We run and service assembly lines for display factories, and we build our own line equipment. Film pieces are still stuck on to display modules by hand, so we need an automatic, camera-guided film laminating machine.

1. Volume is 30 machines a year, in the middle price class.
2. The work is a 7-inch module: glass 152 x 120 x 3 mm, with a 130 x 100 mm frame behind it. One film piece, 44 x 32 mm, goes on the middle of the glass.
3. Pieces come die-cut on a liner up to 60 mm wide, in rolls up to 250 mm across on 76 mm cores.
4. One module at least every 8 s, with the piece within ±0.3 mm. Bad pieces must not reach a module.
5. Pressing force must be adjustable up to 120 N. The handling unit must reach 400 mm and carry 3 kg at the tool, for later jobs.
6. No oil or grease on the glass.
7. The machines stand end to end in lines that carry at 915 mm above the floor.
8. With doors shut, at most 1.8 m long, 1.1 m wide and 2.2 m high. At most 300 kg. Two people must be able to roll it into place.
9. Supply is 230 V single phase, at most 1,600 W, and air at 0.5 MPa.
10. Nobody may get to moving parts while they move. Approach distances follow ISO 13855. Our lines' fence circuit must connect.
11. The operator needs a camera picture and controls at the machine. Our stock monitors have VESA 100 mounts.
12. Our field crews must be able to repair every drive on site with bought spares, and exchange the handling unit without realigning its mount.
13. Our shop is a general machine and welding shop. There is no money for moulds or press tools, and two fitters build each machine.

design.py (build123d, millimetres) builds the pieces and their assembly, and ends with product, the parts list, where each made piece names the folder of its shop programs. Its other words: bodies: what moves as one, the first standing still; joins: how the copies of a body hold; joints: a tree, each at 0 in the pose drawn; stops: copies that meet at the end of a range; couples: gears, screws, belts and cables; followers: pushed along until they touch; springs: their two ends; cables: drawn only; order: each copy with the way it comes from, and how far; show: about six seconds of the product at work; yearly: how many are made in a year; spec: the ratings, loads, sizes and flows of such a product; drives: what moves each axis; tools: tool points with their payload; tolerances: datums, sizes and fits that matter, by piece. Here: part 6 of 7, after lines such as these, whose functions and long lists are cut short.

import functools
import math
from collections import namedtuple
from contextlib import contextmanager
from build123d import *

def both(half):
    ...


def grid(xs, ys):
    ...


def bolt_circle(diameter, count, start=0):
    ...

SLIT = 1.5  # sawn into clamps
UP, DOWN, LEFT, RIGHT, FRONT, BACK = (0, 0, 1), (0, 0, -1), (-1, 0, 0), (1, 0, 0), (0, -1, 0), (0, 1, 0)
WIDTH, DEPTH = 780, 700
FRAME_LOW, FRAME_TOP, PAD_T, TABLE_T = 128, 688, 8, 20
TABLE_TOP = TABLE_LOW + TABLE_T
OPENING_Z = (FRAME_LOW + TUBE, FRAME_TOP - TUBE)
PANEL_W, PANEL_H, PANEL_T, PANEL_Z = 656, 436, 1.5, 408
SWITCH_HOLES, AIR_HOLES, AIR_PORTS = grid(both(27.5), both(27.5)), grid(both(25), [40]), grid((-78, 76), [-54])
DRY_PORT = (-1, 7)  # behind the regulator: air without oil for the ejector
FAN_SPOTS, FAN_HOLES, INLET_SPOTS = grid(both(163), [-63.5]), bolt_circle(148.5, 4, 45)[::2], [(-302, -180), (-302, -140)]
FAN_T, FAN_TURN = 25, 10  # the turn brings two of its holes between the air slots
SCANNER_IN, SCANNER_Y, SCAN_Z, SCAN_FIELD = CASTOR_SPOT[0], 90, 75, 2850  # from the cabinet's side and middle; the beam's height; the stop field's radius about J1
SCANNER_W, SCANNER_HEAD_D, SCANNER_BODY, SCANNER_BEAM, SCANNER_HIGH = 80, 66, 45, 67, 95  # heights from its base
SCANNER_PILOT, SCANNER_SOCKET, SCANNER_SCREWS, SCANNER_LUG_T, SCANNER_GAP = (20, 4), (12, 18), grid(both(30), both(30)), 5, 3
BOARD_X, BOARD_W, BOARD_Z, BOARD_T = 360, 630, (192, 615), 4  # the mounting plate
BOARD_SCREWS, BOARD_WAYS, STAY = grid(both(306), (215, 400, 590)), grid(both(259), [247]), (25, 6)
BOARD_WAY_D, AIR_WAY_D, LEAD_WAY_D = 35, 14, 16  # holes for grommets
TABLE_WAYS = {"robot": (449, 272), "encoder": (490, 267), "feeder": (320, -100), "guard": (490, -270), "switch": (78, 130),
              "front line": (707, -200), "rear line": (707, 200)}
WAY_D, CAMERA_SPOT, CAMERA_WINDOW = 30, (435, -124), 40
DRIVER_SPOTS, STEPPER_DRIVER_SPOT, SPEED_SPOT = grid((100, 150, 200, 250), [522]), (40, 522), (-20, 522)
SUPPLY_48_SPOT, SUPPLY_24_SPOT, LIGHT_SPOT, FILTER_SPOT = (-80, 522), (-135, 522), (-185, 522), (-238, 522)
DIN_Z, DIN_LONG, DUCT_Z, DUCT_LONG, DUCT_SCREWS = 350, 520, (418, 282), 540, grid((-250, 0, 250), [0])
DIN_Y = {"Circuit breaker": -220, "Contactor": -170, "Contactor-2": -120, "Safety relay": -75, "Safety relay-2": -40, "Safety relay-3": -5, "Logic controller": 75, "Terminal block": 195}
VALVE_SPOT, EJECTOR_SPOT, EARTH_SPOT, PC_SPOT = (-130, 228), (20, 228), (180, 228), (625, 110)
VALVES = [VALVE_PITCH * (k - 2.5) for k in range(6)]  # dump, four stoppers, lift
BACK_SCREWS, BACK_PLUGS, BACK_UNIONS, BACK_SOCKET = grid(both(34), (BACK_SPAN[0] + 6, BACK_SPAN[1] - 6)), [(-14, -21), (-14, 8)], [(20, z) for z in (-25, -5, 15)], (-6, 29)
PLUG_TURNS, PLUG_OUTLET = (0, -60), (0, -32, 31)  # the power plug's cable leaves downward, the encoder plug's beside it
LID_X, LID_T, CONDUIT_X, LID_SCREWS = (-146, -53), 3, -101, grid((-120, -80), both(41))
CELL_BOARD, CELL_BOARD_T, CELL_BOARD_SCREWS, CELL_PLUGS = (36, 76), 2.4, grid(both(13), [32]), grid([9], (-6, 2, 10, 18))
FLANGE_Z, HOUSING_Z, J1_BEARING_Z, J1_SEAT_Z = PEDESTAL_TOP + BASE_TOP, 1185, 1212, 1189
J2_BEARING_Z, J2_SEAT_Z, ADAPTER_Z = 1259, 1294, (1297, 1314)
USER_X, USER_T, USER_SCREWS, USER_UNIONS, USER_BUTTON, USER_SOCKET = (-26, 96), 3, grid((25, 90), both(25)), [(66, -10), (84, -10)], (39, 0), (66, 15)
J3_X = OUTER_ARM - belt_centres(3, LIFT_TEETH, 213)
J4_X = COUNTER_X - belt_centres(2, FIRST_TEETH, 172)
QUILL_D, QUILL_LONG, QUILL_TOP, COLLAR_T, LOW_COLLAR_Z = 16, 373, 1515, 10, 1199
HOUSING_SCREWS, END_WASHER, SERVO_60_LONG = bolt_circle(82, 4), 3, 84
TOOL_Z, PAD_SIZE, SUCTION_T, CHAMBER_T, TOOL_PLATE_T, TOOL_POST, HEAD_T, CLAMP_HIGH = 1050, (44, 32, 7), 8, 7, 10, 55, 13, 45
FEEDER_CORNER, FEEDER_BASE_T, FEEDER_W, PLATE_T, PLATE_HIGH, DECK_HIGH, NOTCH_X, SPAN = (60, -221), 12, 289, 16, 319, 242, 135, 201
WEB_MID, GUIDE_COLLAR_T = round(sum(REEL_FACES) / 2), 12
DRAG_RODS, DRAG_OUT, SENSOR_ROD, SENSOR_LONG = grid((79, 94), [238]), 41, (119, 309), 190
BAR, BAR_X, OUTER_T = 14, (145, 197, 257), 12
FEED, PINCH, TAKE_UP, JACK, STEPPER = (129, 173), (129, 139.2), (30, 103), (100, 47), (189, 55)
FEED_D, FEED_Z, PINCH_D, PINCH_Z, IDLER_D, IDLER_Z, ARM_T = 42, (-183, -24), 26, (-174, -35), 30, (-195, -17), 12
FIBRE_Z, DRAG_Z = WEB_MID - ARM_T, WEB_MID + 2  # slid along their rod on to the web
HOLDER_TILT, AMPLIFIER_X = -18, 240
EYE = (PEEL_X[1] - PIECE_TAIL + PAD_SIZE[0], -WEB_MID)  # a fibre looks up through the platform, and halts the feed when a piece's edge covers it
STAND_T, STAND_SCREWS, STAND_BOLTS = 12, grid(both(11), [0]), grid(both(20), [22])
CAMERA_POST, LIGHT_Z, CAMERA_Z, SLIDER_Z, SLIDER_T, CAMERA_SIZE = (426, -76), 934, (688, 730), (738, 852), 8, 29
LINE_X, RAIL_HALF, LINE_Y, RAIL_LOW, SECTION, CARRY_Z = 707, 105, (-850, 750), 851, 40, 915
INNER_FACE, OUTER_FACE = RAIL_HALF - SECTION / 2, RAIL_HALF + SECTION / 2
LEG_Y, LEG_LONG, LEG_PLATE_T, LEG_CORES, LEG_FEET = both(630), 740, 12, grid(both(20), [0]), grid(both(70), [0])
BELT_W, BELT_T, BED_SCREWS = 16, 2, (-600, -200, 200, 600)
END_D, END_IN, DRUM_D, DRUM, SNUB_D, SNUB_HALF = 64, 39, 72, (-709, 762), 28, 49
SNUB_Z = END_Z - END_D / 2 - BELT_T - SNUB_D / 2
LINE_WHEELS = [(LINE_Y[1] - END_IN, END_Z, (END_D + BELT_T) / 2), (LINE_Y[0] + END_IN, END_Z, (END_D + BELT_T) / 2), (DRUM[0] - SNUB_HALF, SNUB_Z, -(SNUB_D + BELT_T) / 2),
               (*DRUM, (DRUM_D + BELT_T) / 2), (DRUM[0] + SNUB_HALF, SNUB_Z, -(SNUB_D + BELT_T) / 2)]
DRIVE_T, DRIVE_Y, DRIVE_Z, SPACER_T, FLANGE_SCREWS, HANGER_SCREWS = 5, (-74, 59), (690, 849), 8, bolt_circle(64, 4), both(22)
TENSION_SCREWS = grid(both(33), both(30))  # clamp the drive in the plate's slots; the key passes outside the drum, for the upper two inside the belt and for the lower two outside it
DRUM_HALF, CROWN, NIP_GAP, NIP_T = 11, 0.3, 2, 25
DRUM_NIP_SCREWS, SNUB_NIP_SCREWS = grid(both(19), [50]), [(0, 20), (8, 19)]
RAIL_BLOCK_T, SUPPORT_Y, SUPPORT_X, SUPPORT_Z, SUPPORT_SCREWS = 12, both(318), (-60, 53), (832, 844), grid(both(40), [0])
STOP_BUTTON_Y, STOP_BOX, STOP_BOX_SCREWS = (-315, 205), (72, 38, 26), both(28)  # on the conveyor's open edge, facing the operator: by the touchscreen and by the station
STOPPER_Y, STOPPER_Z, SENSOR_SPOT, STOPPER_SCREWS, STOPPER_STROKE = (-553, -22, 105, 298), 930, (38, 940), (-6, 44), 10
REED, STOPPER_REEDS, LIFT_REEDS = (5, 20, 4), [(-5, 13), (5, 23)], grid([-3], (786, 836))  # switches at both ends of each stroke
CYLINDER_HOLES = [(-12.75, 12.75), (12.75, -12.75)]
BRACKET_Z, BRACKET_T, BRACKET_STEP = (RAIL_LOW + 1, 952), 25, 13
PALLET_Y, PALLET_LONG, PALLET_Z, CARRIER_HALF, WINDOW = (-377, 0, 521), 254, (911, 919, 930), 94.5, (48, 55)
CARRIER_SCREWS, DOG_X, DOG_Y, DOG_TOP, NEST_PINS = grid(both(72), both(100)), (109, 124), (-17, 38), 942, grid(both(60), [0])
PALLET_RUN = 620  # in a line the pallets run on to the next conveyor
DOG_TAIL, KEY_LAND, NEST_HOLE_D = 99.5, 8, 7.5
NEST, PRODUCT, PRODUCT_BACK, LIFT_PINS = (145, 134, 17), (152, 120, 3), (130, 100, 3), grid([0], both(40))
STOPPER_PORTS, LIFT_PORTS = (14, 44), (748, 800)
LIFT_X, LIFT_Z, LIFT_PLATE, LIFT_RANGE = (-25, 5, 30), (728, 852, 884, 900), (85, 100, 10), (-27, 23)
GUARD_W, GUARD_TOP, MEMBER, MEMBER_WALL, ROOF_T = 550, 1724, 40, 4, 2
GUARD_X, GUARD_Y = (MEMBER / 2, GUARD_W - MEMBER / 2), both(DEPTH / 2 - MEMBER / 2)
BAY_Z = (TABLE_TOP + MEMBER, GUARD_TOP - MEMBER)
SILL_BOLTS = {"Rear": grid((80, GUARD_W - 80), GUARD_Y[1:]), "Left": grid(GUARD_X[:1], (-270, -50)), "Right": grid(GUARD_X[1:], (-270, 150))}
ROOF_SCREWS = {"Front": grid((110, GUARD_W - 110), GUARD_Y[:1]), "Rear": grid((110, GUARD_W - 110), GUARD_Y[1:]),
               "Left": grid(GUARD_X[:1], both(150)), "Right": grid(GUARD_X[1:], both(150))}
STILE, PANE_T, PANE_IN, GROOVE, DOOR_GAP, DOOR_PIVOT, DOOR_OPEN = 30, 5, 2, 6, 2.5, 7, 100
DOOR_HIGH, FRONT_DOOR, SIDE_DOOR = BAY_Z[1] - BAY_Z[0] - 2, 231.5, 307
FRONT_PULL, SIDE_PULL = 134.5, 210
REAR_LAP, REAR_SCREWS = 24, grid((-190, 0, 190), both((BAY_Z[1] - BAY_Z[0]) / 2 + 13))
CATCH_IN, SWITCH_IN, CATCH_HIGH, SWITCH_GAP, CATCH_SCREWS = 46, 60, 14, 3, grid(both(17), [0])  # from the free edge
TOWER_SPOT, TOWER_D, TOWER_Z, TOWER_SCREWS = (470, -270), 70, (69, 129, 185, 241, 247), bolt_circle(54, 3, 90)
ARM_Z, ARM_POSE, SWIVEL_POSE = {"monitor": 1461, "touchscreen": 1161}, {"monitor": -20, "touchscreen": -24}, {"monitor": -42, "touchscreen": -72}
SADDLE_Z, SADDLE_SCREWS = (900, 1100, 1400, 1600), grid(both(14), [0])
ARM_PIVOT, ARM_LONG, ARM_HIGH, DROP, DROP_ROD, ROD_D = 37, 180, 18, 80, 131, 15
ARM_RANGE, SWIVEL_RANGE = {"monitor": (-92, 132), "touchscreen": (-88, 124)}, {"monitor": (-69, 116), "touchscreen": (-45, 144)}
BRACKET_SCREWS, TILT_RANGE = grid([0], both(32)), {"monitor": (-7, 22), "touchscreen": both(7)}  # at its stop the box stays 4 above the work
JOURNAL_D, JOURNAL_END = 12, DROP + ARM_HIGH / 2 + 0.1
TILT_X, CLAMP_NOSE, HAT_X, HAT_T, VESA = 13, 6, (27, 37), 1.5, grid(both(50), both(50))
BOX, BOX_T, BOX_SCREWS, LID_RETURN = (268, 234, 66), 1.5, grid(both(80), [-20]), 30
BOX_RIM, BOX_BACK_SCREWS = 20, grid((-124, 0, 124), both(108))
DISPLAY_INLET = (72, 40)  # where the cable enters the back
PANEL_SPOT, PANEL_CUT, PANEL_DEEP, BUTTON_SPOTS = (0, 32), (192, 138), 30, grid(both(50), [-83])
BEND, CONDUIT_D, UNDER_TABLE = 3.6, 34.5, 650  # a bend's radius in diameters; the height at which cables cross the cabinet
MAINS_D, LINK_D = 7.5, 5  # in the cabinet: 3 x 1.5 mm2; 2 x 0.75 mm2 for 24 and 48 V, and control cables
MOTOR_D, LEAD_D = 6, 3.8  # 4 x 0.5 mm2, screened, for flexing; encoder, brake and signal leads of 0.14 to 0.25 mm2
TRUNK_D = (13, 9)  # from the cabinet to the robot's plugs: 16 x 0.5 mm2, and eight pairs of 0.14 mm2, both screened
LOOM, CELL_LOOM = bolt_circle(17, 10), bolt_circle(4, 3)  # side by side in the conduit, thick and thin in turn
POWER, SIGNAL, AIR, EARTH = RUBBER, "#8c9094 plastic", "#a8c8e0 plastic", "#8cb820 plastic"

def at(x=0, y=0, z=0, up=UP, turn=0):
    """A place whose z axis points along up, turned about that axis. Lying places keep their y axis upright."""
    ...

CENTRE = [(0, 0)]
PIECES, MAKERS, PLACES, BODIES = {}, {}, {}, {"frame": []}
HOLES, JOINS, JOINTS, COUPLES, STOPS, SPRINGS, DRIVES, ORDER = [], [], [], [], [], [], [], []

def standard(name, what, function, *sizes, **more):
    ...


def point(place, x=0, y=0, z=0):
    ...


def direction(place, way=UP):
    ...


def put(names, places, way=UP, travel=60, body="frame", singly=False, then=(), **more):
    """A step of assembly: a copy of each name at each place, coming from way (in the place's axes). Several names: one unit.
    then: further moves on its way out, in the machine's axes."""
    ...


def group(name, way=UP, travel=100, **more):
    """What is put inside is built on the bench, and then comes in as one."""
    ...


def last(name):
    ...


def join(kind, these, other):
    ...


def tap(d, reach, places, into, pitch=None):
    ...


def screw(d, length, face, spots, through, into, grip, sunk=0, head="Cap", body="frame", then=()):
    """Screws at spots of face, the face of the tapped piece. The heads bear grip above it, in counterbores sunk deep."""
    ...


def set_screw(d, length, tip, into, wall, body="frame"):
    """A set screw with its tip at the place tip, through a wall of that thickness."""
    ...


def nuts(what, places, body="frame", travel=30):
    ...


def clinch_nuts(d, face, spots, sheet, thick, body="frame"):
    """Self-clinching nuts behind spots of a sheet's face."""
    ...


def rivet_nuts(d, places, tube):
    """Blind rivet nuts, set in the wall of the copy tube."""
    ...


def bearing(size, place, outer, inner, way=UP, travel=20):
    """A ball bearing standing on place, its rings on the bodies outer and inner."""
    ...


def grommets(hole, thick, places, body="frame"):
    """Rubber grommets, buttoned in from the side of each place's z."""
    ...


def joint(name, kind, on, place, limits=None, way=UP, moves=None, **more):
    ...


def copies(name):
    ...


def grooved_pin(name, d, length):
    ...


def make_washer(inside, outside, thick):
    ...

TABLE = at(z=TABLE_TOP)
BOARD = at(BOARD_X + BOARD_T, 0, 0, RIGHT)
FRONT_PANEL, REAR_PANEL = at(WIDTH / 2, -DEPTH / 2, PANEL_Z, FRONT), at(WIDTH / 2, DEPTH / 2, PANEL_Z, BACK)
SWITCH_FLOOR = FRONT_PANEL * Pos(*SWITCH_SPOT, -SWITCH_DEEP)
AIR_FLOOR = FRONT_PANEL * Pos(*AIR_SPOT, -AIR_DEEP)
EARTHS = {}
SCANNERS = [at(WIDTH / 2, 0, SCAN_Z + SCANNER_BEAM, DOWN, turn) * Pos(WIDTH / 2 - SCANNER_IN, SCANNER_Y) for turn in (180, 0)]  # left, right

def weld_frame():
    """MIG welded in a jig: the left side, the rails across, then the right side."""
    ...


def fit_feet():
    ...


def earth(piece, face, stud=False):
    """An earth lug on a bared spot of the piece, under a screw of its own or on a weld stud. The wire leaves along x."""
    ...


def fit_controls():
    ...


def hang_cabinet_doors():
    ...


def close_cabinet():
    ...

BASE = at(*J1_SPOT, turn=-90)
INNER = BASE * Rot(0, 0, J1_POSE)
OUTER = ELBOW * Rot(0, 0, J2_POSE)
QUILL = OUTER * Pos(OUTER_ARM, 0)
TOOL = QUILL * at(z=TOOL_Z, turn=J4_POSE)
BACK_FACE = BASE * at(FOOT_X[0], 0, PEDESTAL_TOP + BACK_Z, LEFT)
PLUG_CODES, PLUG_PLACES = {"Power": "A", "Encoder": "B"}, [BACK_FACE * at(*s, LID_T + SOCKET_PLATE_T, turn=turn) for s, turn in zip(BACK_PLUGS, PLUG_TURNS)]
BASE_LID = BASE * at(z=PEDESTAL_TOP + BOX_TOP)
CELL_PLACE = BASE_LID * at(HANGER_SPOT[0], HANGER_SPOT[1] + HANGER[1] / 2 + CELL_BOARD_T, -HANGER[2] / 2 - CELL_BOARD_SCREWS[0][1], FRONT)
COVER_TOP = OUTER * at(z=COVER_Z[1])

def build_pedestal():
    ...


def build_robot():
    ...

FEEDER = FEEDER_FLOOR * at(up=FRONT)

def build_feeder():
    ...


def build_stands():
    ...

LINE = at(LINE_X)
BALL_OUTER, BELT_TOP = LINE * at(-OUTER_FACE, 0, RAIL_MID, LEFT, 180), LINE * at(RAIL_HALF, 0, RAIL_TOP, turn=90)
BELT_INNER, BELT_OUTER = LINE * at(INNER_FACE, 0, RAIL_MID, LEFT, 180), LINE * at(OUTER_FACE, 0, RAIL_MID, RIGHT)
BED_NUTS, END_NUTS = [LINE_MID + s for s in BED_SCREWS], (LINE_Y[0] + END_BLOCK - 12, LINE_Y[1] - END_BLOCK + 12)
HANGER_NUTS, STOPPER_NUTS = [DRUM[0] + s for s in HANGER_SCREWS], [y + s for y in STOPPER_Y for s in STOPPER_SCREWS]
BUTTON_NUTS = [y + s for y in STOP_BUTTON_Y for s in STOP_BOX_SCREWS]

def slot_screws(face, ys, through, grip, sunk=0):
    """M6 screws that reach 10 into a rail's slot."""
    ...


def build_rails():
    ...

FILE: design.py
def build_belt_drive():
    put("End block", [LINE * at(RAIL_HALF, y, RAIL_LOW, turn=180 * (y > 0)) for y in LINE_Y])
    slot_screws(BELT_TOP, END_NUTS, "End block", 15, 7)
    for k, (y, z, _) in enumerate(LINE_WHEELS[:2]):
        axis, body = LINE * at(RAIL_HALF, y, z, RIGHT), f"end pulley {k + 1}"
        with group(body):
            pulley, = put("End pulley", axis, body=body)
            put("Bearing sleeve", axis)
            rings = [bearing("6903", axis * at(z=side * 5, up=way), body, "frame") for side, way in ((1, UP), (-1, DOWN))]
        join("press", [outer for outer, _ in rings], pulley)
        put("Bearing spacer", [axis, axis * at(up=DOWN, turn=180)], BACK)
        put("End axle", axis, travel=80)
        inner_side = axis * at(z=-SECTION / 2, up=DOWN)
        put("Axle spacer", inner_side)
        put("Bearing nut", [inner_side * Pos(0, 0, z) for z in (12, 17)], singly=True)
        joint(body, "hinge", "frame", axis)
        COUPLES.append({"follows": body, "drive": "conveyor", "between": [pulley, "Drive drum-1"], "belt": "Conveyor belt-1"})
    plate, output, drum = LINE * at(INNER_FACE + DRIVE_T, *DRUM, LEFT), LINE * at(0, *DRUM, LEFT), LINE * at(RAIL_HALF, *DRUM, LEFT)
    with group("conveyor drive", DOWN, 70):
        put("Drive plate", plate)
        put("Drive hanger", LINE * at(INNER_FACE, DRUM[0], 0, LEFT))
        screw(5, 14, LINE * at(INNER_FACE, DRUM[0], DRIVE_Z[1] - 7, RIGHT), grid((-20, 0, 20), [0]), "Drive plate", "Drive hanger", DRIVE_T, head="Button")
        for k, side in enumerate(both(SNUB_HALF)):
            axis, body = LINE * at(RAIL_HALF, DRUM[0] + side, SNUB_Z, RIGHT), f"snub roller {k + 1}"
            axle, = put("Snub axle", axis)
            screw(6, 16, LINE * at(INNER_FACE + DRIVE_T, DRUM[0] + side, SNUB_Z, LEFT), CENTRE, "Drive plate", "Snub axle", DRIVE_T)
            with group(body, RIGHT, 40):
                roller, = put("Snub roller", axis, body=body)
                rings = [bearing("6800", axis * at(z=end * 7, up=way), body, "frame") for end, way in ((1, UP), (-1, DOWN))]
            join("press", [outer for outer, _ in rings], roller)
            join("press", [inner for _, inner in rings], axle)
            joint(body, "hinge", "frame", axis)
            COUPLES.append({"follows": body, "drive": "conveyor", "between": [roller, "Drive drum-1"], "belt": "Conveyor belt-1", "crossed": True})  # on the belt's back
            nip = LINE * at(INNER_FACE + DRIVE_T, DRUM[0] + side, SNUB_Z, RIGHT, 90 + 90 * k)
            put("Snub nip guard", nip)
            screw(3, 30, nip, SNUB_NIP_SCREWS, "Snub nip guard", "Drive plate", NIP_T)
        with group("gear motor", LEFT, 60):
            put(["Gear motor", "Gear flange", "Gear shaft"], output, body=["frame", "frame", "conveyor"])
            put("Drive spacer", plate * Pos(0, 0, DRIVE_T), DOWN)
            screw(5, 12, LINE * at(INNER_FACE - SPACER_T, *DRUM, RIGHT), FLANGE_SCREWS, "Drive spacer", "Gear flange", SPACER_T - 3.5, sunk=3.5, head="Button")
        screw(5, 12, LINE * at(INNER_FACE, *DRUM, RIGHT), TENSION_SCREWS, (), "Drive spacer", DRIVE_T, head="Button")
        put("Drive drum", drum, DOWN, body="conveyor")
        set_screw(6, 12, drum * at(0, 7, 0, BACK), "Drive drum", DRUM_D / 2 - 7, "conveyor")
        nip = LINE * at(INNER_FACE + DRIVE_T, *DRUM, RIGHT)
        put("Drum nip guard", nip)
        screw(5, 30, nip, DRUM_NIP_SCREWS, (), "Drive plate", NIP_T, head="Button")
        earth("Drive plate", nip * Pos(45, -52))
    slot_screws(BELT_INNER, HANGER_NUTS, "Drive hanger", 6, 6)
    put("Conveyor belt", LINE * at(RAIL_HALF, up=RIGHT), in_place="threaded")
    joint("conveyor", "hinge", "frame", drum, way=DOWN, after={"lift": LIFT_RANGE[0]})
    DRIVES.append({"joint": "conveyor", "by": ["Gear motor-1", "Gear shaft-1"], "rated": 12, "peak": 18, "speed": 324})


def fit_elbows(cylinder, ports):
    put("Port elbow", ports, travel=10)
    tap(5, 4, ports, cylinder)


def fit_switches(places, way, travel):
    """Slid into the cylinder's grooves; a set screw on the groove's floor presses each up under its lips."""
    for place in places:
        put("Cylinder switch", place, way, travel)
        set_screw(2.5, REED[2], place * Pos(0, 0, -REED[2]), "Cylinder switch", REED[2])


def fit_stoppers():
    for k, y in enumerate(STOPPER_Y):
        bracket, body = LINE * at(OUTER_FACE, y, 0, RIGHT), f"stopper {k + 1}"
        cylinder, sensor = bracket * Pos(0, STOPPER_Z, BRACKET_T), bracket * Pos(*SENSOR_SPOT, BRACKET_T)
        put("Stopper bracket", bracket)
        unit = put(["Stopper cylinder", "Stopper rod"], cylinder, body=["frame", body])
        screw(4, 60, cylinder, CYLINDER_HOLES, "Stopper cylinder", "Stopper bracket", 50, sunk=4)
        fit_elbows("Stopper cylinder", [cylinder * at(0, -18, z, FRONT, 180) for z in STOPPER_PORTS])
        fit_switches([cylinder * at(x, 18, z, BACK) for x, z in STOPPER_REEDS], BACK, 60)
        put("Pallet sensor", sensor)
        tap(12, 12, [sensor], "Stopper bracket", 1)
        joint(body, "slide", "frame", cylinder, (0, STOPPER_STROKE), DOWN)
        DRIVES.append({"joint": body, "by": unit, "rated": 150, "peak": 157, "speed": 100})
    slot_screws(BELT_OUTER, STOPPER_NUTS, "Stopper bracket", 15, 10)


def fit_stop_buttons():
    for y in STOP_BUTTON_Y:
        bracket = LINE * at(OUTER_FACE, y, 0, RIGHT)
        face = bracket * Pos(0, STOPPER_Z, BRACKET_T)
        put("Button bracket", bracket)
        put(["Stop box", "Stop button"], face)
        screw(4, 30, face, grid(STOP_BOX_SCREWS, [0]), "Stop box", "Button bracket", STOP_BOX[2] - 5, sunk=5)
    slot_screws(BELT_OUTER, BUTTON_NUTS, "Button bracket", 15, 10)


def build_lift():
    foot, back = LINE * TABLE, LINE * at(LIFT_X[0], up=LEFT)
    with group("lift"):
        put("Lift foot", foot)
        put("Lift upright", back, BACK)
        screw(6, 16, LINE * at(LIFT_X[0] - STAND_T / 2, 0, LIFT_Z[0], DOWN), grid([0], (-45, 0, 45)), "Lift foot", "Lift upright", 5, sunk=7)
        with group("lift cylinder", RIGHT, 60):
            unit = put(["Lift cylinder", "Lift table"], LINE, body=["frame", "lift"])
            fit_switches([LINE * at(x, 46, z, BACK) for x, z in LIFT_REEDS[::-1]], FRONT, 130)
        screw(6, 16, back, grid(both(39), (770, 835)), "Lift upright", "Lift cylinder", 5, sunk=7)
        put("Lift plate", LINE * at(z=LIFT_Z[3]), body="lift")
        screw(5, 12, LINE * at(z=LIFT_Z[3]), grid(both(17), both(36)), "Lift plate", "Lift table", 4, sunk=6, body="lift")
        pins = [LINE * at(*s, LIFT_Z[3] + LIFT_PLATE[2]) for s in LIFT_PINS]
        for name, place in zip(("Locating pin", "Diamond pin"), pins):
            join("press", put(name, place, body="lift"), "Lift plate-1")
        fit_elbows("Lift cylinder", [LINE * at(-12, -46, z, FRONT) for z in LIFT_PORTS])
    screw(6, 16, foot, grid((SUPPORT_X[0] + 10, SUPPORT_X[1] - 10), both(50)), "Lift foot", "Table", 5, sunk=7)
    joint("lift", "slide", "frame", LINE * at(z=LIFT_Z[1]), LIFT_RANGE)
    DRIVES.append({"joint": "lift", "by": unit, "rated": 440, "peak": 490, "speed": 100})


def fit_button(name, face, thick, body="frame"):
    put(name, face, body=body)
    put("Button nut", face * at(z=-thick, up=DOWN), travel=45, body=body)


def build_supports():
    """They tie the conveyor to the table."""
    for k, y in enumerate(SUPPORT_Y):
        foot, beam = LINE * at(0, y, TABLE_TOP, turn=180 * (y > 0)), LINE * at(0, y, SUPPORT_Z[0])
        upright = foot * at(z=-TABLE_TOP, up=FRONT)
        with group(f"support {k + 1}"):
            put("Support foot", foot)
            put("Support upright", upright, BACK)
            screw(6, 16, foot * at(z=STAND_T, up=DOWN), SUPPORT_SCREWS, "Support foot", "Support upright", 5, sunk=7)
            put("Support beam", beam)
            screw(6, 16, beam, SUPPORT_SCREWS, "Support beam", "Support upright", 5, sunk=7)
            for x in (-OUTER_FACE, INNER_FACE):
                put("Support block", LINE * at(x, y, SUPPORT_Z[1]))
                screw(5, 16, LINE * at(x - RAIL_BLOCK_T / 2, y, SUPPORT_Z[1], DOWN), grid([0], both(12)), "Support beam", "Support block", 6, sunk=6)
        screw(6, 16, foot, [(x, 32) for x, _ in SUPPORT_SCREWS], "Support foot", "Table", 5, sunk=7)


def load_pallets():
    for k, y in enumerate(PALLET_Y):
        body, top = f"pallet {k + 1}", LINE * at(0, y, PALLET_Z[1])
        with group(body):
            put("Pallet base", LINE * at(0, y, CARRY_Z), body=body)
            put("Pallet carrier", top, body=body)
            screw(5, 12, top, CARRIER_SCREWS, "Pallet carrier", "Pallet base", 5, sunk=6, body=body)
            put("Pallet dog", top, body=body)
            screw(3, 12, top, grid([sum(DOG_X) / 2], (DOG_Y[0] + 10, sum(DOG_Y) / 2, DOG_Y[1] - 10)), "Pallet dog", "Pallet base", 8.2, sunk=16, body=body)
            screw(3, 12, top, [(sum(DOG_X) / 2, DOG_TAIL - 10)], "Pallet dog", "Pallet base", 8.2, sunk=3, body=body)
        joint(body, "slide", "frame", LINE * at(0, y, CARRY_Z), (-y - PALLET_RUN, PALLET_RUN - y), BACK, lifts_off=True)
        COUPLES.append({"follows": body, "drive": "conveyor", "ratio": -math.radians(DRUM_D + BELT_T) / 2, "between": [last("Pallet base"), "Drive drum-1"],
                        "belt": "Conveyor belt-1"})  # friction carries it, and the belt slips under a stopped pallet
    nest = LINE * at(0, PALLET_Y[1], PALLET_Z[2])
    with group("product plate"):
        plate, = put("Product plate", nest, body="product")
        join("press", put(grooved_pin("Nest pin", 6, 24), [nest * at(*s, 14, DOWN) for s in NEST_PINS], DOWN, body="product"), plate)
    join("rests", put(["Display panel", "Display backlight"], nest * Pos(0, 0, NEST[2]), body="product"), plate)
    joint("product", "slide", "pallet 2", nest, (0, 8), lifts_off=True)


def build_conveyor():
    build_lift()
    build_supports()
    with group("conveyor", path=[(0, 0, 80), (320, 0, 0)]):
        build_rails()
        build_belt_drive()
    for face in (BALL_OUTER, BELT_INNER):
        slot_screws(face, SUPPORT_Y, "Support block", 6, 6)
    load_pallets()
    fit_stoppers()
    fit_stop_buttons()


# ======================================================================== Assembly: guard and displays
DOOR_MID = sum(BAY_Z) / 2
# A door's x runs from its pivot edge, its z points outward
GUARD_DOORS = {"front door 1": (at(MEMBER + DOOR_GAP, -DEPTH / 2, DOOR_MID, FRONT), "Front", FRONT_DOOR, FRONT_PULL),
               "front door 2": (at(GUARD_W - MEMBER - DOOR_GAP, -DEPTH / 2, DOOR_MID, FRONT, 180), "Front", FRONT_DOOR, FRONT_PULL),
               "side door": (at(0, DEPTH / 2 - MEMBER - DOOR_GAP, DOOR_MID, LEFT), "Side", SIDE_DOOR, SIDE_PULL)}
BRACKETS = {name: at(GUARD_W, GUARD_Y[0], z) for name, z in ARM_Z.items()}
ARMS = {name: place * at(ARM_PIVOT, turn=ARM_POSE[name]) for name, place in BRACKETS.items()}
SWIVELS = {name: place * at(ARM_LONG, 0, -DROP, turn=SWIVEL_POSE[name] - ARM_POSE[name]) for name, place in ARMS.items()}
DISPLAY_BACKS = {name: place * at(HAT_X[1], up=RIGHT) for name, place in SWIVELS.items()}


def weld_guard():
    """TIG welded in a jig, round the four sides."""
    corners = [(GUARD_X[1], GUARD_Y[0]), (GUARD_X[0], GUARD_Y[0]), (GUARD_X[0], GUARD_Y[1]), (GUARD_X[1], GUARD_Y[1])]
    rails = []
    for corner, side, outward in zip(corners, ("Front", "Left", "Rear", "Right"), (FRONT, LEFT, BACK, RIGHT)):
        post, = put("Guard post" if rails else "Display post", at(*corner, TABLE_TOP), outward)
        join("weld", rails, post)
        along = Vector(outward).cross(Vector(UP))
        rails = [put(f"{side} {kind}", Plane(Vector(*corner, z) + along * MEMBER / 2, outward, along).location, RIGHT)[0]
                 for kind, z in (("sill", BAY_Z[0] - MEMBER / 2), ("head", BAY_Z[1] + MEMBER / 2))]
        join("weld", rails, post)
    join("weld", rails, "Display post-1")


def hang_guard_door(body, door, kind, wide, pull):
    rail, half, side = f"{kind} door rail", DOOR_HIGH / 2, "Front" if kind == "Front" else "Left"
    upright, along = direction(door, BACK)[2], Plane((0, 0, 0), RIGHT, BACK).location
    pivot = point(door, DOOR_PIVOT, 0, -DOOR_PIVOT)[:2]
    put(standard("Door washer", "NYLON M5", make_washer, 5.3, 10, 1), at(*pivot, BAY_Z[0]))
    for z, way, member, unit, inset in ((BAY_Z[0], UP, f"{side} sill", "Door switch", SWITCH_IN), (BAY_Z[1], DOWN, f"{side} head", "Door catch", CATCH_IN)):
        seat_of = Plane((*point(door, wide - inset, 0, -STILE - 4.3)[:2], z), Vector(way).cross(Vector(direction(door))), way).location
        put(unit, seat_of)
        screw(3, 20, seat_of, CATCH_SCREWS, unit, member, CATCH_HIGH, head="Button")
    with group(body, direction(door), 60):
        put("Door stile", door * Pos(0, -half) * along, body=body)
        rails = put(rail, [door * at(wide - STILE, -half, turn=90) * along, door * at(STILE, half, turn=270) * along], LEFT, body=body)
        pane, = put(f"{kind} pane", door * Pos(0, 0, -PANE_IN), RIGHT, wide, body)
        put("Door stile", door * at(wide, half, turn=180) * along, LEFT, body=body)
        for x, way in ((STILE, LEFT), (wide - STILE, RIGHT)):
            screw(6, 35, door * at(x, 0, -18, way), grid(both(half - STILE / 2), [0]), "Door stile", rail, 19, sunk=11, body=body)
        join("snap", put("Door pull", door * Pos(pull, 0, -PANE_IN), body=body), pane)
        striker, = put("Door striker", door * Pos(wide - CATCH_IN, upright * (half - 7), -STILE), DOWN, body=body)
        join("glue", [striker], rails[upright > 0])
        magnet = door * at(wide - SWITCH_IN, upright * (BAY_Z[0] + 1.5 * CATCH_HIGH + SWITCH_GAP - DOOR_MID), -STILE, DOWN)
        put("Switch magnet", magnet, body=body)
        screw(3, 12, magnet, CATCH_SCREWS, "Switch magnet", rail, 7, sunk=2, head="Button", body=body)
    pin = grooved_pin("Door pin", 5, 60)
    for outer, way, member in ((TABLE_TOP, UP, f"{side} sill"), (GUARD_TOP, DOWN, f"{side} head")):
        join("press", put(pin, at(*pivot, outer, way), DOWN, 70), f"{member}-1")
    joint(body, "hinge", "frame", door * Pos(DOOR_PIVOT, 0, -DOOR_PIVOT), (0, DOOR_OPEN), FRONT, holds_by=[striker, last("Door catch")])


def build_guard():
    """The bays at the reel and toward the conveyor are open: the scanners under the cabinet stop the drives before anyone gets to them."""
    with group("guard", UP, 260):
        weld_guard()
        for z in SADDLE_Z:
            saddle = at(GUARD_X[1], GUARD_Y[0] + MEMBER / 2, z, BACK)
            put("Cable saddle", saddle)
            screw(3, 12, saddle, SADDLE_SCREWS, "Cable saddle", "Display post", 8, head="Button")
        for body, door in GUARD_DOORS.items():
            hang_guard_door(body, *door)
        rear = at(GUARD_W / 2, DEPTH / 2 - MEMBER, DOOR_MID, FRONT)
        put("Rear pane", rear, travel=20, then=[(0, 0, 1050)])
        screw(4, 10, rear, REAR_SCREWS[0::2], (), "Rear sill", PANE_T, head="Button")
        screw(4, 10, rear, REAR_SCREWS[1::2], (), "Rear head", PANE_T, head="Button")
    for side, bolts in SILL_BOLTS.items():
        screw(8, 20, TABLE, bolts, f"{side} sill", "Table", MEMBER_WALL, sunk=MEMBER - MEMBER_WALL)


def close_roof():
    tower = at(*TOWER_SPOT, GUARD_TOP + ROOF_T)
    with group("roof"):
        put("Roof", at(z=GUARD_TOP))
        clinch_nuts(4, tower, TOWER_SCREWS, "Roof", ROOF_T)
    for side, screws in ROOF_SCREWS.items():
        screw(4, 8, at(z=GUARD_TOP), screws, "Roof", f"{side} head", ROOF_T, head="Button")
    put(["Tower pole", "Green lens", "Yellow lens", "Red lens", "Tower cap"], tower)
    screw(4, 8, tower, TOWER_SCREWS, "Tower pole", None, 3, head="Button")


def build_touchscreen(back, body):
    face = back * Pos(0, 0, BOX[2])
    sides = [face * at(way[0] * (BOX[0] / 2 - BOX_T), up=way) for way in (LEFT, RIGHT)]
    put("Screen back", back, body=body)
    grommets(LEAD_WAY_D, BOX_T, back * Pos(*DISPLAY_INLET, BOX_T), body)
    screw(4, 10, back * at(z=BOX_T, up=DOWN), VESA, ("Display plate", "Screen back"), None, BOX_T + HAT_T, body=body)
    nuts("ISO4032 M4", [back * Pos(*s, BOX_T) for s in VESA], body)
    rim = back * at(z=BOX_T, up=DOWN)
    with group("screen box", direction(back), 60):
        put("Screen box", back * Pos(0, 0, BOX_T), body=body)
        clinch_nuts(3, rim, BOX_BACK_SCREWS, "Screen box", BOX_T, body)
    screw(3, 6, rim, BOX_BACK_SCREWS, "Screen back", None, BOX_T, head="Button", body=body)
    with group("screen lid", direction(back), 60):
        put("Screen lid", face * at(up=DOWN, turn=180), body=body)
        for side in sides:
            clinch_nuts(3, side, BOX_SCREWS, "Screen lid", BOX_T, body)
        case, glass = put(["Touch panel", "Touch screen"], face * Pos(*PANEL_SPOT), body=body)
        join("glue", [glass], case)  # bonded by its maker
        for x, y in grid(both(PANEL_CUT[0] / 2), both(45)):
            clip = face * Pos(*PANEL_SPOT) * at(x, y, -PANEL_DEEP, DOWN, 180 * (x < 0))
            put("Panel clip", clip, body=body)
            screw(4, 10, clip, [(-8, 0)], "Panel clip", "Touch panel", 2, body=body)
        for spot in BUTTON_SPOTS:
            fit_button("Start button", face * Pos(*spot), BOX_T, body)
    for side in sides:
        screw(3, 6, side, BOX_SCREWS, "Screen box", None, BOX_T, head="Button", body=body)


def build_display(name):
    bracket, arm, swivel, back, swing = BRACKETS[name], ARMS[name], SWIVELS[name], DISPLAY_BACKS[name], f"{name} arm"
    rivet_nuts(6, [bracket * at(up=RIGHT) * Pos(*s) for s in BRACKET_SCREWS], "Display post-1")
    fork, = put("Arm bracket", bracket, RIGHT)
    screw(6, 25, bracket * at(up=RIGHT), BRACKET_SCREWS, "Arm bracket", None, 5.5, sunk=6.5)
    bar, = put("Display arm", arm, RIGHT, body=swing)
    screw(8, 40, arm * Pos(0, 0, -16), CENTRE, "Arm bracket", None, 32, head="Button")
    nuts("ISO4032 M8", arm * at(z=-16, up=DOWN))
    pole, = put("Drop rod", arm * Pos(ARM_LONG, 0), DOWN, 25, swing)
    set_screw(6, 12, arm * at(ARM_LONG + JOURNAL_D / 2, up=RIGHT), "Display arm", 18 - JOURNAL_D / 2, swing)
    with group(f"{name} clamp", DOWN, 65):
        clamp, = put("Swivel clamp", swivel, body=name)
        screw(5, 20, swivel * at(-15, -SLIT / 2, 0, BACK), CENTRE, "Swivel clamp", None, 9, sunk=6, body=name)
        tap(5, 11, [swivel * at(-15, -SLIT / 2, 0, BACK)], "Swivel clamp")
    put("Rod tail", arm * Pos(ARM_LONG, 0), DOWN, body=swing)
    screw(5, 40, arm * at(ARM_LONG, 0, -JOURNAL_END, DOWN), CENTRE, (), "Drop rod", 30, body=swing)
    tilt, yoke = f"{name} tilt", "Tilt fork" if name == "monitor" else "Screen fork"
    with group(name, direction(back), 60):
        cheeks, = put(yoke, swivel, body=tilt)
        put("Display plate", swivel * at(HAT_X[0], up=RIGHT), body=tilt)
        screw(4, 10, swivel * at(HAT_X[0], up=RIGHT), grid(both(18.5), both(9)), "Display plate", yoke, HAT_T, body=tilt)
        if name == "monitor":
            put(["Monitor", "Monitor screen"], back, body=tilt)
            screw(4, 10, back * at(up=DOWN), VESA, "Display plate", "Monitor", HAT_T, body=tilt)
        else:
            build_touchscreen(back, tilt)
    screw(6, 45, swivel * at(TILT_X, -14, 0, BACK), CENTRE, yoke, None, 37, body=tilt)
    tap(6, 8, [swivel * at(TILT_X, -14, 0, BACK)], yoke)
    joint(swing, "hinge", "frame", arm, ARM_RANGE[name], holds_by=[fork, bar])
    joint(name, "hinge", swing, swivel, SWIVEL_RANGE[name], holds_by=[clamp, pole])
    joint(tilt, "hinge", name, swivel * Pos(TILT_X, 0), TILT_RANGE[name], BACK, holds_by=[cheeks, clamp])


weld_frame()
fit_feet()
fit_controls()
hang_cabinet_doors()
close_cabinet()
build_conveyor()
build_guard()
build_feeder()
build_stands()
build_pedestal()
build_robot()
close_roof()
for display in ARM_Z:
    build_display(display)


# ======================================================================== Cables and tubes
CABLES = []
# Where the wires go into each unit: y, the depth of its terminals, and their heights
TERMINALS = {
    **{f"J{k + 1}": (y, 136, [z + 37.5 * (1.5 - n) for n in range(4)]) for k, (y, z) in enumerate(DRIVER_SPOTS)},  # motor, encoder, bus, mains
    **{name: (y, deep, [z + step, z - step, z]) for name, (y, z), deep, step in (
        ("stepper", STEPPER_DRIVER_SPOT, 103, 46), ("speed", SPEED_SPOT, 96, 25), ("48 V", SUPPLY_48_SPOT, 121, 37), ("24 V", SUPPLY_24_SPOT, 121, 37),
        ("light", LIGHT_SPOT, 91, 36), ("filter", FILTER_SPOT, 46, 21), ("valves", VALVE_SPOT, 64, 12), ("ejector", EJECTOR_SPOT, 34, 9))},
    **{name: (DIN_Y[name], 0.7 * deep, [DIN_Z + step, DIN_Z - step]) for name, deep, step in (
        ("Circuit breaker", 75, 32), ("Contactor", 92, 31), ("Contactor-2", 92, 31), ("Safety relay", 112, 35), ("Safety relay-2", 112, 35), ("Safety relay-3", 112, 35),
        ("Logic controller", 82, 34), ("Terminal block", 48, 25.5))}}


def on(place, *spots, body="frame"):
    return [(body, Vector(point(place, *spot))) for spot in spots]


def run(*spots):
    return on(Location(), *spots)


def rounded(d, corners):
    """The stations (body, point, way) of a cable from corner to corner, each corner rounded."""
    legs = [b - a for (_, a), (_, b) in zip(corners, corners[1:])]
    needs = [0] + [BEND * d * math.tan(math.radians(a.get_angle(b)) / 2) for a, b in zip(legs, legs[1:])] + [0]
    stations = []
    for leg, (start_body, start), (end_body, end), first, second in zip(legs, corners, corners[1:], needs, needs[1:]):
        way, share = leg.normalized(), min(1, leg.length / (first + second + 0.01))
        ends = [(start_body, start + way * first * share, way), (end_body, end - way * second * share, way)]
        stations += ends if (ends[1][1] - ends[0][1]).length > 1 else ends[:1]
    return stations


def lay(d, finish, stations):
    CABLES.append({"d": d, "finish": finish, "through": [[body, [round(v, 2) for v in spot], [round(v, 4) for v in way]] for body, spot, way in stations]})


def cable(d, finish, corners):
    lay(d, finish, rounded(d, corners))


def terminal(unit, row, beside=0):
    y, deep, heights = TERMINALS[unit]
    return point(BOARD, y + beside, heights[row], deep)


def rise(start, way, lane=None):
    """From a terminal out to x = lane, across the cabinet and up to under a way (x, y) through the table."""
    (_, y, z), x = start, lane or way[0]
    return run(start, (x, y, z), *[(x, way[1], z)] * (abs(way[1] - y) > 40), *[(x, way[1], UNDER_TABLE)] * bool(lane), (*way, UNDER_TABLE))


def computer_port(k, x, y):
    """From a port of the vision computer to a point over the cabinet's floor."""
    port, z = PC_SPOT[0] - 60 + 24 * k, FRAME_LOW + 22 + 7 * k
    return run((port, PC_SPOT[1] - 110, z), (port, y, z), (x, y, z))

def wire_cabinet():
    (_, low), (rear, _) = BOARD_WAYS
    mains, air = (on(REAR_PANEL, (*spot, 22), (*spot, rear - DEPTH / 2)) for spot in INLET_SPOTS)
    inlet, outlet, earth = (on(SWITCH_FLOOR, (x, -32, -32), (x, z - SWITCH_FLOOR.position.Z, -32)) for x, z in ((-14, FRAME_LOW + 30), (0, low), (14, FRAME_LOW + 20)))
    breaker, stud = terminal("Circuit breaker", 1), point(BOARD, EARTH_SPOT[0] + 16, EARTH_SPOT[1], 3)
    cable(9, POWER, mains + run((480, rear, low), (315, rear, low), (315, rear, FRAME_LOW + 30)) + inlet[::-1])
    cable(7, POWER, outlet + run((250, -rear, low), (480, -rear, low), (480, *breaker[1:]), breaker))
    cable(3.5, EARTH, earth + run((335, rear + 9, FRAME_LOW + 20), (335, rear + 9, low - 6), (420, rear + 9, low - 6), (420, rear - 30, stud[2]), (stud[0], rear - 35, stud[2]), stud))
    upper_mains = [(("Circuit breaker", 0), ("filter", 1)), (("filter", 0, -4), ("24 V", 1)), (("filter", 0, 4), ("Contactor", 0, -10)),
                   (("Terminal block", 0, -28), ("48 V", 1)), (("Terminal block", 0, -20), ("speed", 1, -4)),
                   *[(("Terminal block", 0, beside), (axis, 3)) for axis, beside in (("J1", -4), ("J2", 12), ("J3", 38), ("J4", 4))]]
    upper = [(("48 V", 0), ("stepper", 1)), (("24 V", 0, -4), ("Terminal block", 0, -36)), (("24 V", 0, 4), ("light", 1)),
             (("Safety relay", 0, -7), ("Contactor", 0, 10)), (("Safety relay", 0), ("Contactor-2", 0, 10)), (("Safety relay-3", 0, 7), ("Terminal block", 0, -12)),
             (("Logic controller", 0, 55), ("Terminal block", 0, 22)), (("Logic controller", 0, -20), ("J1", 2, -4)), (("Logic controller", 0, 10), ("stepper", 2)),
             (("Logic controller", 0, -50), ("speed", 1, 4))]
    lower_mains = [(("Contactor", 1), ("Contactor-2", 1, -10)), (("Contactor-2", 1, 10), ("Terminal block", 1, -30))]
    lower = [(("Logic controller", 1, -60), ("valves", 2, VALVES[5])), (("Logic controller", 1, 60), ("ejector", 2)),
             (("Terminal block", 1, -22), ("valves", 2, VALVES[4])), (("Terminal block", 1, 38), ("ejector", 2, 5))]
    for duct, rows in zip(DUCT_Z, ((upper_mains, upper), (lower_mains, lower))):
        for links, d, first, abreast in zip(rows, (MAINS_D, LINK_D), (-9.5, 5.2), (4, 6)):
            for k, ends in enumerate(links):
                x, z = BOARD_X + BOARD_T + 6.5 + (d + 0.5) * (k % abreast), duct + first + (d + 0.5) * (k // abreast % 2)
                out = max(terminal(*end)[0] for end in ends) + 4 * d
                there, back = ([spot, (out, *spot[1:]), (out, spot[1], z), (x, spot[1], z)] for spot in (terminal(*end) for end in ends))
                cable(d, SIGNAL if "Logic" in ends[0][0] else POWER, run(*there, *back[::-1]))
    for a, b in (("J1", "J2"), ("J2", "J3"), ("J3", "J4")):
        start, end = terminal(a, 2, 4), terminal(b, 2, -4)
        cable(3.5, SIGNAL, run(start, (start[0] + 20, *start[1:]), (end[0] + 20, *end[1:]), end))
    for k, end in enumerate((terminal("Terminal block", 1, -15), terminal("Logic controller", 1, 50))):
        x = 470 + 10 * k
        port = computer_port(k, x, -40)
        cable(4.5, SIGNAL, port + run((x, end[1], port[0][1].Z), (x, *end[1:]), end))
    for k, spot in enumerate(FAN_SPOTS):
        end = terminal("Terminal block", 1, 20 + 10 * k)
        cable(3, POWER, on(REAR_PANEL * at(*spot, turn=FAN_TURN), (0, -60, -12), (0, -88, -12)) + run((520 - 220 * k, rear - 5, low + 10), (440, rear - 5, low + 10), (440, *end[1:]), end))
    feed, supply = (on(AIR_FLOOR, (x, -24, PANEL_T + 28), (x, y, PANEL_T + 28), (x, y, -70)) for x, y in AIR_PORTS)
    valve, ejector, dry = terminal("valves", 0, VALVES[0]), terminal("ejector", 0), point(AIR_FLOOR, *DRY_PORT, -80)
    cable(8, AIR, air[:1] + run(air[1][1] - Vector(0, 400, 0)) + feed[::-1])
    cable(8, AIR, supply + run((560, *valve[1:]), valve))
    cable(6, AIR, on(AIR_FLOOR, (*DRY_PORT, 12)) + run(dry, (dry[0], ejector[1], dry[2]), (dry[0], *ejector[1:]), ejector))


def wire_earths():
    """A wire of its own from the earth terminals to each metal piece that carries mains parts or their cables."""
    start = {piece: terminal("Terminal block", 1, 4 * k - 8) for k, piece in enumerate(EARTHS)}
    lug = {piece: on(place, (32, 0, 3), (16, 0, 3)) for piece, place in EARTHS.items()}
    for lane, piece in ((600, "Front panel"), (606, "Rear panel")):
        (_, y, z), corner = start[piece], point(EARTHS[piece], 50, 0, 70)
        cable(3.5, EARTH, run(start[piece], (lane, y, z), (lane, y, corner[2]), (lane, *corner[1:])) + lug[piece])
    cable(3.5, EARTH, rise(start["Table"], point(EARTHS["Table"], 32)[:2]) + lug["Table"])
    (_, y, z), (way_y, way_z) = start["Plate stay"], BOARD_WAYS[1]
    cable(3.5, EARTH, run(start["Plate stay"], (450, y, z), (450, way_y + 7, way_z + 8), (325, way_y + 7, way_z + 8)) + lug["Plate stay"])
    x, y = TABLE_WAYS["robot"]
    cable(3.5, EARTH, rise(start["Robot base"], (x + 7, y + 8), 580) + run((x + 7, y + 8, 780)) + on(EARTHS["Robot base"], (104, 0, -60), (104, 0, 14), (45, 0, 14), (22, 0, 3), (16, 0, 3)))
    (x, y), (lane, end, _) = TABLE_WAYS["front line"], point(EARTHS["Drive plate"], 32, 0, 3)
    cable(3.5, EARTH, rise(start["Drive plate"], (x, y - 5.5)) + run((x, y - 5.5, 818), (lane, y - 5.5, 818), (lane, end, 818)) + lug["Drive plate"])


def wire_robot():
    arm, plate = "outer arm", COVER_TOP * Pos(0, 0, USER_T)
    elbow = plate * Pos(0, 0, 27) * Rot(45, 0, 0)
    arch = rounded(CONDUIT_D, on(BASE_LID, (CONDUIT_X, 0, LID_T + 31), (CONDUIT_X, 0, 120)) + on(INNER, (-70, -130, 1490), (-40, -140, 1670), body="inner arm")
                   + on(elbow, (0, 0, 150), (0, 0, 21), body=arm))
    lay(CONDUIT_D, "#2c4c4c plastic", arch)
    arch += rounded(MOTOR_D, on(elbow, (0, 0, 15), (0, 0, 0), body=arm) + on(plate, (0, 0, 0), body=arm))

    def in_conduit(d, finish, beside, start, end, slant=0):
        """From the base, with slack for lifting its lid, through the conduit at its own place in the loom, into the cover."""
        off, before, middle = Vector(*beside), Vector(UP), []
        for body, spot, way in arch:
            off, before = off - (before + way) * (off.dot(way) / (1 + before.dot(way))), way
            middle.append((body, spot + off, way))
        (x, y, _), (u, v, z), last_corner = middle[0][1], middle[-1][1], start[-1][1]
        bow = [(last_corner.X, y - 48, last_corner.Z), (x, y - 48, 1152 + beside[1]), (x, y, 1152 + beside[1])] if d >= LEAD_D else [(x, y, 1175)]
        lay(d, finish, rounded(d, start + run(*bow, (x, y, 1200))) + middle + rounded(d, on(Location(), (u, v, z - 5), (u, v, end[0][1].Z + slant), body=arm) + end))

    def from_socket(row, k):
        return on(PLUG_PLACES[row], (*bolt_circle(11, 5)[k], -12))

    plugs = [lambda n: on(OUTER, (-20, 7 * n, 1435), (-20, 7 * n, ADAPTER_Z[1] + SERVO_60_LONG + 8), body=arm),
             lambda n: on(OUTER, (45, -23, 1450 + 7 * n), (J3_X - 8, -23, 1450 + 7 * n), body=arm),
             lambda n: on(OUTER, (30, -23, 1417 - 7 * n), (J4_X - 8, -23, 1417 - 7 * n), body=arm)]
    lowest = FLANGE_Z - SERVO_60_LONG - 4
    for row, (d, finish) in enumerate(((MOTOR_D, POWER), (LEAD_D, SIGNAL))):
        side, start = 2 * row - 1, from_socket(row, 0)
        cable(d, finish, start + run(start[0][1] - Vector(0, 25, 0)) + on(BASE, (-50, 7 * side, lowest), (-26, 7 * side, lowest)))
        for k, plug in enumerate(plugs):
            in_conduit(d, finish, LOOM[2 * k + row], from_socket(row, k + 1), plug(side), 35 * (k == 0))
        outlet, (_, _, z) = on(PLUG_PLACES[row] * Pos(*PLUG_OUTLET), (0, -17), (0, 0)), terminal("J1", row)
        (x, y, _), split = outlet[0][1], (600 + 30 * row, 175, z)
        cable(TRUNK_D[row], finish, run(split, (split[0] + 50, 175, z), (split[0] + 50, y, UNDER_TABLE - 20 * row), (x, y, UNDER_TABLE - 20 * row)) + outlet)
        for k in range(4):
            end = terminal(f"J{k + 1}", row)
            cable(d, finish, run(end, (end[0] + 20, end[1], z), (split[0] - 25, split[1] + (k - 1.5) * d, z), split))
        if finish == POWER:  # the brake's cores: to J3's brake output, and to the 24 V and 0 V terminals
            for end, beside in zip((terminal("J3", 2, -12), terminal("Terminal block", 0, 30)), both(3)):
                lane = split[0] - 50
                cable(LEAD_D, POWER, run(end, (lane, *end[1:]), (lane, split[1] + beside, z - 2 * d), split))
    for k, spot in enumerate(CELL_PLUGS):
        cell = on(CELL_PLACE, (*spot, CELL_BOARD_T), (*spot, 26 - 2 * k))
        if k:
            in_conduit(1.5, POWER, CELL_LOOM[k - 1], cell, plugs[k - 1](0))
        else:
            cable(1.5, POWER, cell + on(BASE, (-70, 0, lowest), (-26, 0, lowest)))
    for k, (low, high) in enumerate(zip(BACK_UNIONS, USER_UNIONS)):
        in_conduit(6, AIR, LOOM[6 + 2 * k], on(BACK_FACE, (*low, -2)), on(plate, (*high, -38 - 7 * k), (*high, -4), body=arm))
    in_conduit(LEAD_D, SIGNAL, LOOM[7], on(BACK_FACE, (*BACK_SOCKET, LID_T - 9)), on(plate, (*USER_SOCKET, -30), (*USER_SOCKET, -9), body=arm))
    button = plate * Pos(*USER_BUTTON)
    in_conduit(LEAD_D, POWER, LOOM[9], from_socket(0, 4), on(button, (-3, 0, -33), (-3, 0, -18), body=arm))
    cable(3, POWER, on(button, (3, 0, -18), (3, 0, -30), (21, -23, -30), body=arm) + on(plate, (J3_X - 25, -23, -40), (J3_X - 8, -23, -40), body=arm))
    cable(3, POWER, on(button, (0, -5, -18), (0, -5, -30), body=arm) + on(plate, (J4_X, -36, -30), (J4_X, -36, -73), (J4_X, -27, -82), body=arm))  # J4's brake
    (x, y, z), way = point(BACK_FACE, *BACK_UNIONS[0], LID_T), (TABLE_WAYS["robot"][0] - 8, TABLE_WAYS["robot"][1] + 5)
    cable(6, AIR, rise(terminal("ejector", 1), way, 570) + run((*way, 780), (x, way[1], z), (x, y, z)))
    cable(6, AIR, on(plate, (*USER_UNIONS[0], 0), (*USER_UNIONS[0], 150), body=arm) + on(QUILL, (0, 0, QUILL_TOP + 139), body="quill")
          + on(TOOL, (0, 0, PAD_SIZE[2] + SUCTION_T + CHAMBER_T + 5), body="pad"))


def wire_feeder_and_camera():
    x, y = TABLE_WAYS["feeder"]
    motor = point(FEEDER, STEPPER[0] + 43, STEPPER[1], -113)
    cable(7, POWER, rise(terminal("stepper", 0), (x, motor[1]), 520) + run((x, *motor[1:]), motor))
    over = on(FEEDER * at(*SENSOR_ROD, turn=HOLDER_TILT), (40, 34.5, FIBRE_Z + ARM_T / 2), (40, 46, FIBRE_Z + ARM_T / 2), (40, 46, -SPAN - 27))
    under = on(FEEDER, (EYE[0], DECK_HIGH - 57.5, WEB_MID), (EYE[0], DECK_HIGH - 75, WEB_MID), (EYE[0], DECK_HIGH - 75, -SPAN - 27))
    ports = [on(FEEDER, (AMPLIFIER_X, DECK_HIGH + high, -SPAN - 27), (AMPLIFIER_X, DECK_HIGH + high, -SPAN - OUTER_T)) for high in (17, 11, 5)]
    cable(2.2, SIGNAL, over + ports[0])
    cable(2.2, SIGNAL, under + on(FEEDER, (EYE[0], DECK_HIGH + 11, -SPAN - 27)) + ports[1])
    up = (x - 6, y + 6)
    cable(LEAD_D, SIGNAL, rise(terminal("Logic controller", 0, -32), up, 536) + run((*up, 930), (up[0], ports[2][0][1].Y, 930)) + ports[2])
    x, y = CAMERA_SPOT
    cable(5, SIGNAL, computer_port(2, 560, y) + run((560, y, UNDER_TABLE), (x, y, UNDER_TABLE), (x, y, CAMERA_Z[0])))
    cable(3.5, POWER, rise(terminal("light", 0), (x - 17.5, y - 8), 500)
          + run((x - 17.5, y - 8, 745), (x - 33, -80, 770), (x - 33, -80, 900), (x - 75, y, 920), (x - 75, y, 955), (x - 59, y, 955)))


def wire_guard():
    (x, y), post, behind = TABLE_WAYS["guard"], GUARD_X[1], GUARD_Y[0] + MEMBER / 2 + 3

    def up_the_post(beside, z):
        """Through a bush that passes the plugs, over the sill, and up the post's back."""
        return run((x + beside, y, BAY_Z[0] + 20), (post + beside, behind, SADDLE_Z[0] - 40), (post + beside, behind, z))

    for name, start, beside, depth in (("monitor", computer_port(3, x, y), 0, 0), ("touchscreen", rise(terminal("Logic controller", 1, 40), (x + 6.5, y)), 6.5, BOX[2] - PANEL_DEEP)):
        cable(6, SIGNAL, start + up_the_post(beside, ARM_Z[name]) + run((GUARD_W + ARM_PIVOT, behind + 20, ARM_Z[name])) + on(ARMS[name], (60, 16, 0), (130, 16, 0), body=f"{name} arm")
              + on(DISPLAY_BACKS[name], (*DISPLAY_INLET, -50), (*DISPLAY_INLET, depth), body=f"{name} tilt"))
    for spot in [(u + beside, v) for u, v in BUTTON_SPOTS for beside in both(4)]:
        cable(2, SIGNAL, on(DISPLAY_BACKS["touchscreen"], (*spot, BOX[2] - 38), (*spot, 14), (spot[0], 0, 14), (spot[0], 0, BOX[2] - PANEL_DEEP), body="touchscreen tilt"))
    high = BAY_Z[1] - 20
    cable(5, SIGNAL, rise(terminal("Logic controller", 1, 30), (x - 6.5, y)) + up_the_post(-6.5, high) + run((*TOWER_SPOT, high), (*TOWER_SPOT, GUARD_TOP + ROOF_T + TOWER_Z[0] - 3)))
    left, right, side = (place * Pos(0, 0, 7) for place in PLACES["Door switch"])
    way = TABLE_WAYS["switch"]
    cable(4, SIGNAL, on(right, (-23, 0)) + on(left, (23, 0)))
    cable(4, SIGNAL, on(left, (-23, 0), (-150, 0)) + on(side, (350, 0), (23, 0)))
    cable(4, SIGNAL, rise(terminal("Safety relay", 1, 6), way, 585) + run((*way, BAY_Z[0] + 7)) + on(side, (-70, 0), (-23, 0)))


def wire_conveyor():
    x, y = TABLE_WAYS["front line"]
    front, rear = (iter([(TABLE_WAYS[name][0] + u, TABLE_WAYS[name][1] + v) for u, v in bolt_circle(20, 13)]) for name in ("front line", "rear line"))
    box = point(PLACES["Gear motor"][0] * at(28, 0, 0, FRONT), 55, -22.5, 199)
    cable(7, POWER, rise(terminal("speed", 0), (x, y)) + run((x, y, 827), (x + 58, y, 827), (x + 58, LEG_Y[0], 827), (x + 45, LEG_Y[0], box[2]), (x + 58, -720, box[2]), (x + 58, *box[1:]), box))

    def under_the_rail(d, finish, start, end, row, place):
        """Through the nearer way of the table and along the belt's rail, clear of the belt's return run."""
        drop = end[0][1]
        way, lane, z = next(rear if drop.Y > 40 else front), LINE_X + OUTER_FACE + 4 - 4 * place, RAIL_LOW - 12 - 4 * row
        cable(d, finish, rise(start, way) + run((*way, z), (lane, way[1], z), (lane, drop.Y, z), (drop.X, drop.Y, z)) + end)

    reeds = iter([(terminal("Logic controller", 1, 4 * k - 54), place) for k, place in enumerate(PLACES["Cylinder switch"])])
    for n, (z, elbow) in enumerate(zip(LIFT_PORTS, PLACES["Port elbow"])):
        way = next(front)
        cable(4, AIR, rise(terminal("valves", n, VALVES[5]), way) + run((*way, z)) + on(elbow, (40, 0, 12), (4, 0, 12)))
        way, (start, reed) = next(rear), next(reeds)
        cable(LEAD_D, SIGNAL, rise(start, way) + run((*way, reed.position.Z - 8)) + on(reed, (0, -8, 40), (0, -8, 0)))
    for k, (cylinder, sensor) in enumerate(zip(PLACES["Stopper cylinder"], PLACES["Pallet sensor"])):
        for n, port in enumerate(STOPPER_PORTS):
            under_the_rail(4, AIR, terminal("valves", n, VALVES[k + 1]), on(cylinder, (-35, -30, port), (-4, -30, port)), k, n)
            start, reed = next(reeds)
            beside = STOPPER_REEDS[n][0]
            under_the_rail(LEAD_D, SIGNAL, start, on(cylinder, (4.4 * beside, 28, STOPPER_REEDS[n][1] + 8)) + on(reed, (0, 8, 10), (0, 8, 0)), k, 3 + n)
        under_the_rail(4, SIGNAL, terminal("Logic controller", 1, 8 * k - 8), on(sensor, (0, -32, 6), (0, -32, 51), (0, 0, 51), (0, 0, 36)), k, 2)
    for k, station in enumerate(PLACES["Stop box"]):
        under_the_rail(4, SIGNAL, terminal("Safety relay", 1, -6 * k), on(station, (-STOP_BOX[0] / 2 - 14, -12, 13), (-STOP_BOX[0] / 2, -12, 13)), len(STOPPER_Y), 0)


def wire_scanners():
    """Each scanner has a relay of its own. The contactors' coils are fed through both, and then through the relay of buttons and doors."""
    floor, over, lane = FRAME_LOW + LINK_D / 2, OPENING_Z[0] + 20, 462
    left, right = (run(point(scanner, z=-SCANNER_SOCKET[1]), (*point(scanner)[:2], over)) for scanner in SCANNERS)
    under_the_plate = run((SCANNER_IN + SCANNER_W, SCANNER_Y, over), (SCANNER_IN + SCANNER_W, SCANNER_Y, floor))
    for lead, relay in ((right, "Safety relay-2"), (left + under_the_plate, "Safety relay-3")):
        end = terminal(relay, 1)
        cable(LINK_D, SIGNAL, lead + run((lane, end[1], lead[-1][1].Z), (lane, *end[1:]), end))
    for ends in ((("Safety relay-3", 0, -7), ("Safety relay-2", 0, 4)), (("Safety relay-2", 0, -4), ("Safety relay", 0, 7))):
        start, end = (terminal(*spot) for spot in ends)
        cable(LEAD_D, POWER, run(start, (start[0] + 20, *start[1:]), (end[0] + 20, *end[1:]), end))


def wire_dump_valve():
    """From the last safety relay through the lower duct: a stop vents the lift and the stoppers, whatever the PLC does."""
    start, end = terminal("Safety relay", 1, -10), terminal("valves", 2, VALVES[0])
    out, x, z = start[0] + 20, BOARD_X + BOARD_T + 30, DUCT_Z[1]
    there, back = ([spot, (out, *spot[1:]), (out, spot[1], z), (x, spot[1], z)] for spot in (start, end))
    cable(LEAD_D, POWER, run(*there, *back[::-1]))


wire_cabinet()
wire_robot()
wire_feeder_and_camera()
wire_guard()
wire_conveyor()
wire_earths()
wire_scanners()
wire_dump_valve()


if __name__ == "__main__":
    assembly = Compound(children=[
        *copies("Frame post"),  # Frame post
        *copies("Frame side rail"),  # Frame side rail
        *copies("Frame sill"),  # Frame sill
        *copies("Frame rail"),  # Frame rail
        *copies("Table pad"),  # Table pad
        *copies("Foot plate"),  # Foot plate
        *copies("Panel lug"),  # Panel lug
        *copies("Door stop"),  # Door stop
        *copies("Scanner lug"),  # Scanner lug
        *copies("Plate stay"),  # Plate stay
        *copies("Castor plate"),  # Castor plate
        *copies("Castor fork"),  # Castor fork
        *copies("Castor wheel"),  # Castor wheel
        *copies("Button screw M6x20"),  # Button screw M6x20
        *copies("Levelling foot"),  # Levelling foot
        *copies("Nut M20"),  # Nut M20
        *copies("Rivet nut M5"),  # Rivet nut M5
        *copies("Cabinet floor"),  # Cabinet floor
        *copies("Clinch nut M3"),  # Clinch nut M3
        *copies("Button screw M5x14"),  # Button screw M5x14
        *copies("Safety scanner"),  # Safety scanner
        *copies("Vision computer"),  # Vision computer
        *copies("Button screw M3x6"),  # Button screw M3x6
        *copies("Earth lug"),  # Earth lug
        *copies("Cap screw M5x6"),  # Cap screw M5x6
        *copies("Mounting plate"),  # Mounting plate
        *copies("Servo driver"),  # Servo driver
        *copies("Button screw M4x6"),  # Button screw M4x6
        *copies("Stepper driver"),  # Stepper driver
        *copies("Speed controller"),  # Speed controller
        *copies("Stepper supply"),  # Stepper supply
        *copies("Control supply"),  # Control supply
        *copies("Light controller"),  # Light controller
        *copies("Mains filter"),  # Mains filter
        *copies("Valve island"),  # Valve island
        *copies("Vacuum ejector"),  # Vacuum ejector
        *copies("Wiring duct"),  # Wiring duct
        *copies("Top hat rail"),  # Top hat rail
        *copies("Grommet 35x4"),  # Grommet 35x4
        *copies("Circuit breaker"),  # Circuit breaker
        *copies("Contactor"),  # Contactor
        *copies("Safety relay"),  # Safety relay
        *copies("Logic controller"),  # Logic controller
        *copies("Terminal block"),  # Terminal block
        *copies("Cap screw M5x12"),  # Cap screw M5x12
        *copies("Nut M5"),  # Nut M5
        *copies("Pivot washer"),  # Pivot washer
        *copies("Cabinet door"),  # Cabinet door
        *copies("Door pull"),  # Door pull
        *copies("Door magnet"),  # Door magnet
        *copies("Pivot block"),  # Pivot block
        *copies("Button screw M4x14"),  # Button screw M4x14
        *copies("Pivot pin"),  # Pivot pin
        *copies("Control door"),  # Control door
        *copies("Lock body"),  # Lock body
        *copies("Lock barrel"),  # Lock barrel
        *copies("Lock nut M16"),  # Lock nut M16
        *copies("Lock tongue"),  # Lock tongue
        *copies("Front panel"),  # Front panel
        *copies("Switch well"),  # Switch well
        *copies("Air well"),  # Air well
        *copies("Grommet 14x1.5"),  # Grommet 14x1.5
